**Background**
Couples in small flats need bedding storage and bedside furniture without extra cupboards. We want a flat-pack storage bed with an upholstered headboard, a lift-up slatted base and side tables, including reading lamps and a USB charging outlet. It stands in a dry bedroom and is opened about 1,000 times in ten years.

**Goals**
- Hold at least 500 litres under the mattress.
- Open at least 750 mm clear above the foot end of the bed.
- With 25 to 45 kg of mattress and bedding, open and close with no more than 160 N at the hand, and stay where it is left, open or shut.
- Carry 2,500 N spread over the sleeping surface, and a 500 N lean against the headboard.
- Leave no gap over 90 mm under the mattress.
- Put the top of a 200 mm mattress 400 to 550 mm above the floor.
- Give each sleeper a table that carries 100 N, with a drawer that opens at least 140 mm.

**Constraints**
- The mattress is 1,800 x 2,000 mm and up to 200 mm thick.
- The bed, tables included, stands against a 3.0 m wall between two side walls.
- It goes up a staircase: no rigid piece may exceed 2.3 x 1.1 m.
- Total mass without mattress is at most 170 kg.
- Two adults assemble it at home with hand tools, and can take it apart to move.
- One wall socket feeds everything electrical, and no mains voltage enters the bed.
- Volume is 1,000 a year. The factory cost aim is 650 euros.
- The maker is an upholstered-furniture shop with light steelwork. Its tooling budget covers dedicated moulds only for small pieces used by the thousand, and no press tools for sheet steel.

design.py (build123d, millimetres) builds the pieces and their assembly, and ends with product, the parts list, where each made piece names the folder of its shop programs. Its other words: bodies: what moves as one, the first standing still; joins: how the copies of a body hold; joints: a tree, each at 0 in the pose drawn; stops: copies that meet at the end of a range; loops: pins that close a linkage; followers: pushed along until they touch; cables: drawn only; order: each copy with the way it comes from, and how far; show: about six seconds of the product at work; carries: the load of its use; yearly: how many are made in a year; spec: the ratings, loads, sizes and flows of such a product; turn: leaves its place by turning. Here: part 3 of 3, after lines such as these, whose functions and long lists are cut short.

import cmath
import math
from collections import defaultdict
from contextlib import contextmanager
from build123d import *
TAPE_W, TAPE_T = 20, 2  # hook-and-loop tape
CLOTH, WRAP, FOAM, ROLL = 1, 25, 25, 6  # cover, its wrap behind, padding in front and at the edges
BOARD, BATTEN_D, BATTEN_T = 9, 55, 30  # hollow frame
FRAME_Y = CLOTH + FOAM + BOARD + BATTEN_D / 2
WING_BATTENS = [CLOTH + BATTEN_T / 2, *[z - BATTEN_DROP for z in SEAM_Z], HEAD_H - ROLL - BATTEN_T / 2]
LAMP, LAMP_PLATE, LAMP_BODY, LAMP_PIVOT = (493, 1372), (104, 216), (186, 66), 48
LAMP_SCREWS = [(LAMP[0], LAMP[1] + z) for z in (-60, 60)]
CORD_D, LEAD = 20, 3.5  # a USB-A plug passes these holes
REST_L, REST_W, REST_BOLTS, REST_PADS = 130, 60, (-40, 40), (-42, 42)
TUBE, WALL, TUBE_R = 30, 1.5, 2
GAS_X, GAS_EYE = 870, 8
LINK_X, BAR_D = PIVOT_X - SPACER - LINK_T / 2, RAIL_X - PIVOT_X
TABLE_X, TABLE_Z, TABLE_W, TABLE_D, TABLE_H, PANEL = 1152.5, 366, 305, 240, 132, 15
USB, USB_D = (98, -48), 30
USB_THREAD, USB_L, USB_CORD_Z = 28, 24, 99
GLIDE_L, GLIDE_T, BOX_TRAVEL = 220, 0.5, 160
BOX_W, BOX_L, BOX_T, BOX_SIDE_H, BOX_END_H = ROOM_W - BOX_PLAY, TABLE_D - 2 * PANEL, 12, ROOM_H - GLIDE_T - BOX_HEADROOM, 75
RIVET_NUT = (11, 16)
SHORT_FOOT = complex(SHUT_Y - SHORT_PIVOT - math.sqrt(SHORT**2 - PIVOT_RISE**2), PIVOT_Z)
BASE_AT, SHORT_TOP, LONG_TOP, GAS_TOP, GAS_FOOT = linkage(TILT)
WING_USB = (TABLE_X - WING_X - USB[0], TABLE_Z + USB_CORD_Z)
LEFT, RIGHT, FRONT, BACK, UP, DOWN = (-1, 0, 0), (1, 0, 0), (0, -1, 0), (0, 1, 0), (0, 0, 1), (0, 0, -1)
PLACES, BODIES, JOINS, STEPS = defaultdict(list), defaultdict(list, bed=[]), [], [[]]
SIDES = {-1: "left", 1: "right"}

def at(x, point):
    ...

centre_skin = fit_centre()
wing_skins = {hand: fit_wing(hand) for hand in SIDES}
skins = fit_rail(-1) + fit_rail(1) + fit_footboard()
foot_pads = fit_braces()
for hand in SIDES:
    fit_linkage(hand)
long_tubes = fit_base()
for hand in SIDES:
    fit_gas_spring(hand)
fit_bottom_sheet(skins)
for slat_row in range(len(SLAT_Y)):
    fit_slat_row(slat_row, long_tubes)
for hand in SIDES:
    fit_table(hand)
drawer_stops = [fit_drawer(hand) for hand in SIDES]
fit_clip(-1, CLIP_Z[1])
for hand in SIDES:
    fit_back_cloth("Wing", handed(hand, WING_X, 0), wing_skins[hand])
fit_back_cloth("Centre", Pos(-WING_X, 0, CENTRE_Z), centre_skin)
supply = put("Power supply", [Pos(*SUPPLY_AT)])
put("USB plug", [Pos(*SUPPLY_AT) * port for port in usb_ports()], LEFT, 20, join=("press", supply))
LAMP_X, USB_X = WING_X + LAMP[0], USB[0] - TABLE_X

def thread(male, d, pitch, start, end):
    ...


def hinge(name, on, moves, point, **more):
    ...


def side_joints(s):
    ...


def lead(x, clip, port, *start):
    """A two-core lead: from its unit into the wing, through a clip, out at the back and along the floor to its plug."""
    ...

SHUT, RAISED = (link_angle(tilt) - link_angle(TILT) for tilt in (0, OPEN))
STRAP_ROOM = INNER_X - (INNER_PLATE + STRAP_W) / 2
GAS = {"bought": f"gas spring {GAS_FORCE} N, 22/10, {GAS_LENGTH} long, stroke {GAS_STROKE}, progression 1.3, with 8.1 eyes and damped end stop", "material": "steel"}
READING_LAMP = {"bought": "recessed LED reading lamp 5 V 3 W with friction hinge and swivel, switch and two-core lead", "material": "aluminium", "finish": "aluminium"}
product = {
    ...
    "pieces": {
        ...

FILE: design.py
        # The bulge that setting raises behind the wall is left out
        "Rivet nut": {"bought": "knurled blind rivet nut M8, reduced head", "material": "steel", "finish": "zinc steel", "threads": [thread(False, 8, 1.25, 0, -RIVET_NUT[1])]},
        **{name: {"bought": f"ribbed plug for tube {width} x {TUBE}", "material": "LDPE", "finish": "black plastic"} for name, width in (("Tube cap", TUBE), ("Block cap", REST_W))},
        "Cord clip": {"bought": f"P-clip for {LEAD} cable", "material": "PA6", "finish": "black plastic"},
        "Cam pin": {"bought": "connecting pin for cam lock, 24 mm", "material": "steel", "finish": "zinc steel", "threads": [thread(True, 6, -2, 0, -10)]},
        "Cam": {"bought": "furniture cam lock 15 x 12", "material": "zinc", "finish": "zinc steel"},
        "Gas cylinder": {**GAS, "finish": "black paint", "grams": 200},
        "Gas rod": {**GAS, "finish": "chrome", "grams": 210},
        "Lamp housing": {**READING_LAMP, "grams": 220, "threads": [{**thread(False, 4, 0.7, 0, 0), "from": [0, z - LAMP[1], -CLOTH - FOAM], "to": [0, z - LAMP[1], 8 - CLOTH - FOAM]} for _, z in LAMP_SCREWS]},
        "Lamp knuckle": {**READING_LAMP, "grams": 10},
        "Lamp head": {**READING_LAMP, "grams": 90},
        "USB outlet": {"bought": "flush twin USB-A outlet 5 V 2 A with two-core lead", "material": "ABS", "finish": "black plastic", "grams": 25,
                       "threads": [thread(True, USB_THREAD, 1.5, -2, -USB_L)]},
        "USB ring nut": {"bought": f"ring nut M{USB_THREAD} x 1.5", "material": "PA6", "finish": "black plastic", "threads": [thread(False, USB_THREAD, 1.5, 0, 6)]},
        "USB plug": {"bought": "USB-A plug, moulded on its lead", "material": "PVC", "finish": "black plastic", "grams": 6},
        "Power supply": {"bought": "plug-in power supply 5 V 4 A, class II, fused, with three USB-A ports", "material": "PC V0", "finish": "black plastic", "grams": 130},
        **{f"{kind} tape": {"bought": f"hook-and-loop tape {TAPE_W} wide, self-adhesive hooks and sew-on loops, cut for the {kind.lower()}", "material": "fabric", "finish": "#ececea fabric"}
           for kind in ("Wing", "Centre", "Rail", "Footboard")},

        "Glide": {"bought": f"self-adhesive drawer glide tape {BOX_T} x {GLIDE_T}", "material": "PA6", "finish": "white plastic"},
    },
    "bodies": BODIES,
    "joins": JOINS,
    "joints": [
        # The gas holds it open, pressing each piston on its rod guide; the mattress, which is left out, holds it shut; between, a hand leads it
        hinge("lift", "bed", "right short link", at(LINK_X, SHORT_FOOT), range=[SHUT, RAISED], holds_by=["Gas cylinder-2", "Gas rod-2"]),
        hinge("base", "right short link", "base", at(LINK_X, SHORT_TOP)),
        hinge("left short link", "bed", "left short link", at(-LINK_X, SHORT_FOOT)),
        hinge("strap", "base", "strap", PLACES["Strap"][0].position, type="turn-slide", axis=LEFT, range={"turn": [0, 160], "slide": [-STRAP_ROOM, STRAP_ROOM]}),
        *side_joints(-1), *side_joints(1),
    ],
    "loops": [
        {"between": ["left short link", "base"], "at": at(-LINK_X, SHORT_TOP), "axis": RIGHT},
        *[{"between": [f"{side} long link", "base"], "at": at(s * LINK_X, LONG_TOP), "axis": RIGHT} for s, side in SIDES.items()],
        *[{"between": [f"{side} long link", f"{side} rod"], "at": at(s * GAS_X, GAS_FOOT), "axis": RIGHT} for s, side in SIDES.items()],
    ],
    "stops": [{"joint": "lift", "at": SHUT, "between": ["Foot tube-1", foot_pads[0]]}, {"joint": "lift", "at": RAISED, "between": ["Gas cylinder-2", "Gas rod-2"]}, *drawer_stops],
    "followers": [{"joint": "strap.turn", "between": ["Strap-1", "Footboard cover-1"], "toward": -1}],
    "cables": [
        *[lead(s * LAMP_X, 0, 1 + (s > 0), (CLOTH + FOAM, LAMP[1], BACK), (FRAME_Y, LAMP[1] - 60, DOWN), (FRAME_Y, WING_BATTENS[2] - BATTEN_T, DOWN)) for s in SIDES],
        lead(USB_X, 1, 0, (USB[1], TABLE_Z + TABLE_H - USB_L, DOWN), (-PANEL - BOX_T, WING_USB[1], BACK), (CLOTH + FOAM + BOARD + 5, WING_USB[1], BACK)),
    ],
    "order": STEPS[0],

    "show": [
        {"move": {"lift": RAISED}, "seconds": 1},
        {"move": {"lift": SHUT}, "seconds": 1.8},
        {"move": {"left lamp": 70, "right lamp": 70, "left drawer": 150, "right drawer": 150}, "light": True, "seconds": 0.9},
        {"move": {"left swivel": 40, "right swivel": -40}, "seconds": 0.5},
        {"move": {"left swivel": 0, "right swivel": 0}, "seconds": 0.4},
        {"move": {"left lamp": 0, "right lamp": 0, "left drawer": 0, "right drawer": 0}, "light": False, "seconds": 0.8},
        {"move": {"lift": 0}, "seconds": 1},
    ],
    # The slats carry their load with the base shut, on its leg and the pads of the stubs, crossbar, foot braces and rest block
    "carries": [{"on": [name for name in BODIES["base"] if name.startswith("Slat-")], "newtons": 2500},
                {"on": ["Outlet top-1"], "newtons": 100}, {"on": ["Plain top-1"], "newtons": 100}],
    "spec": {"volts": 5, "watts": 16},
}
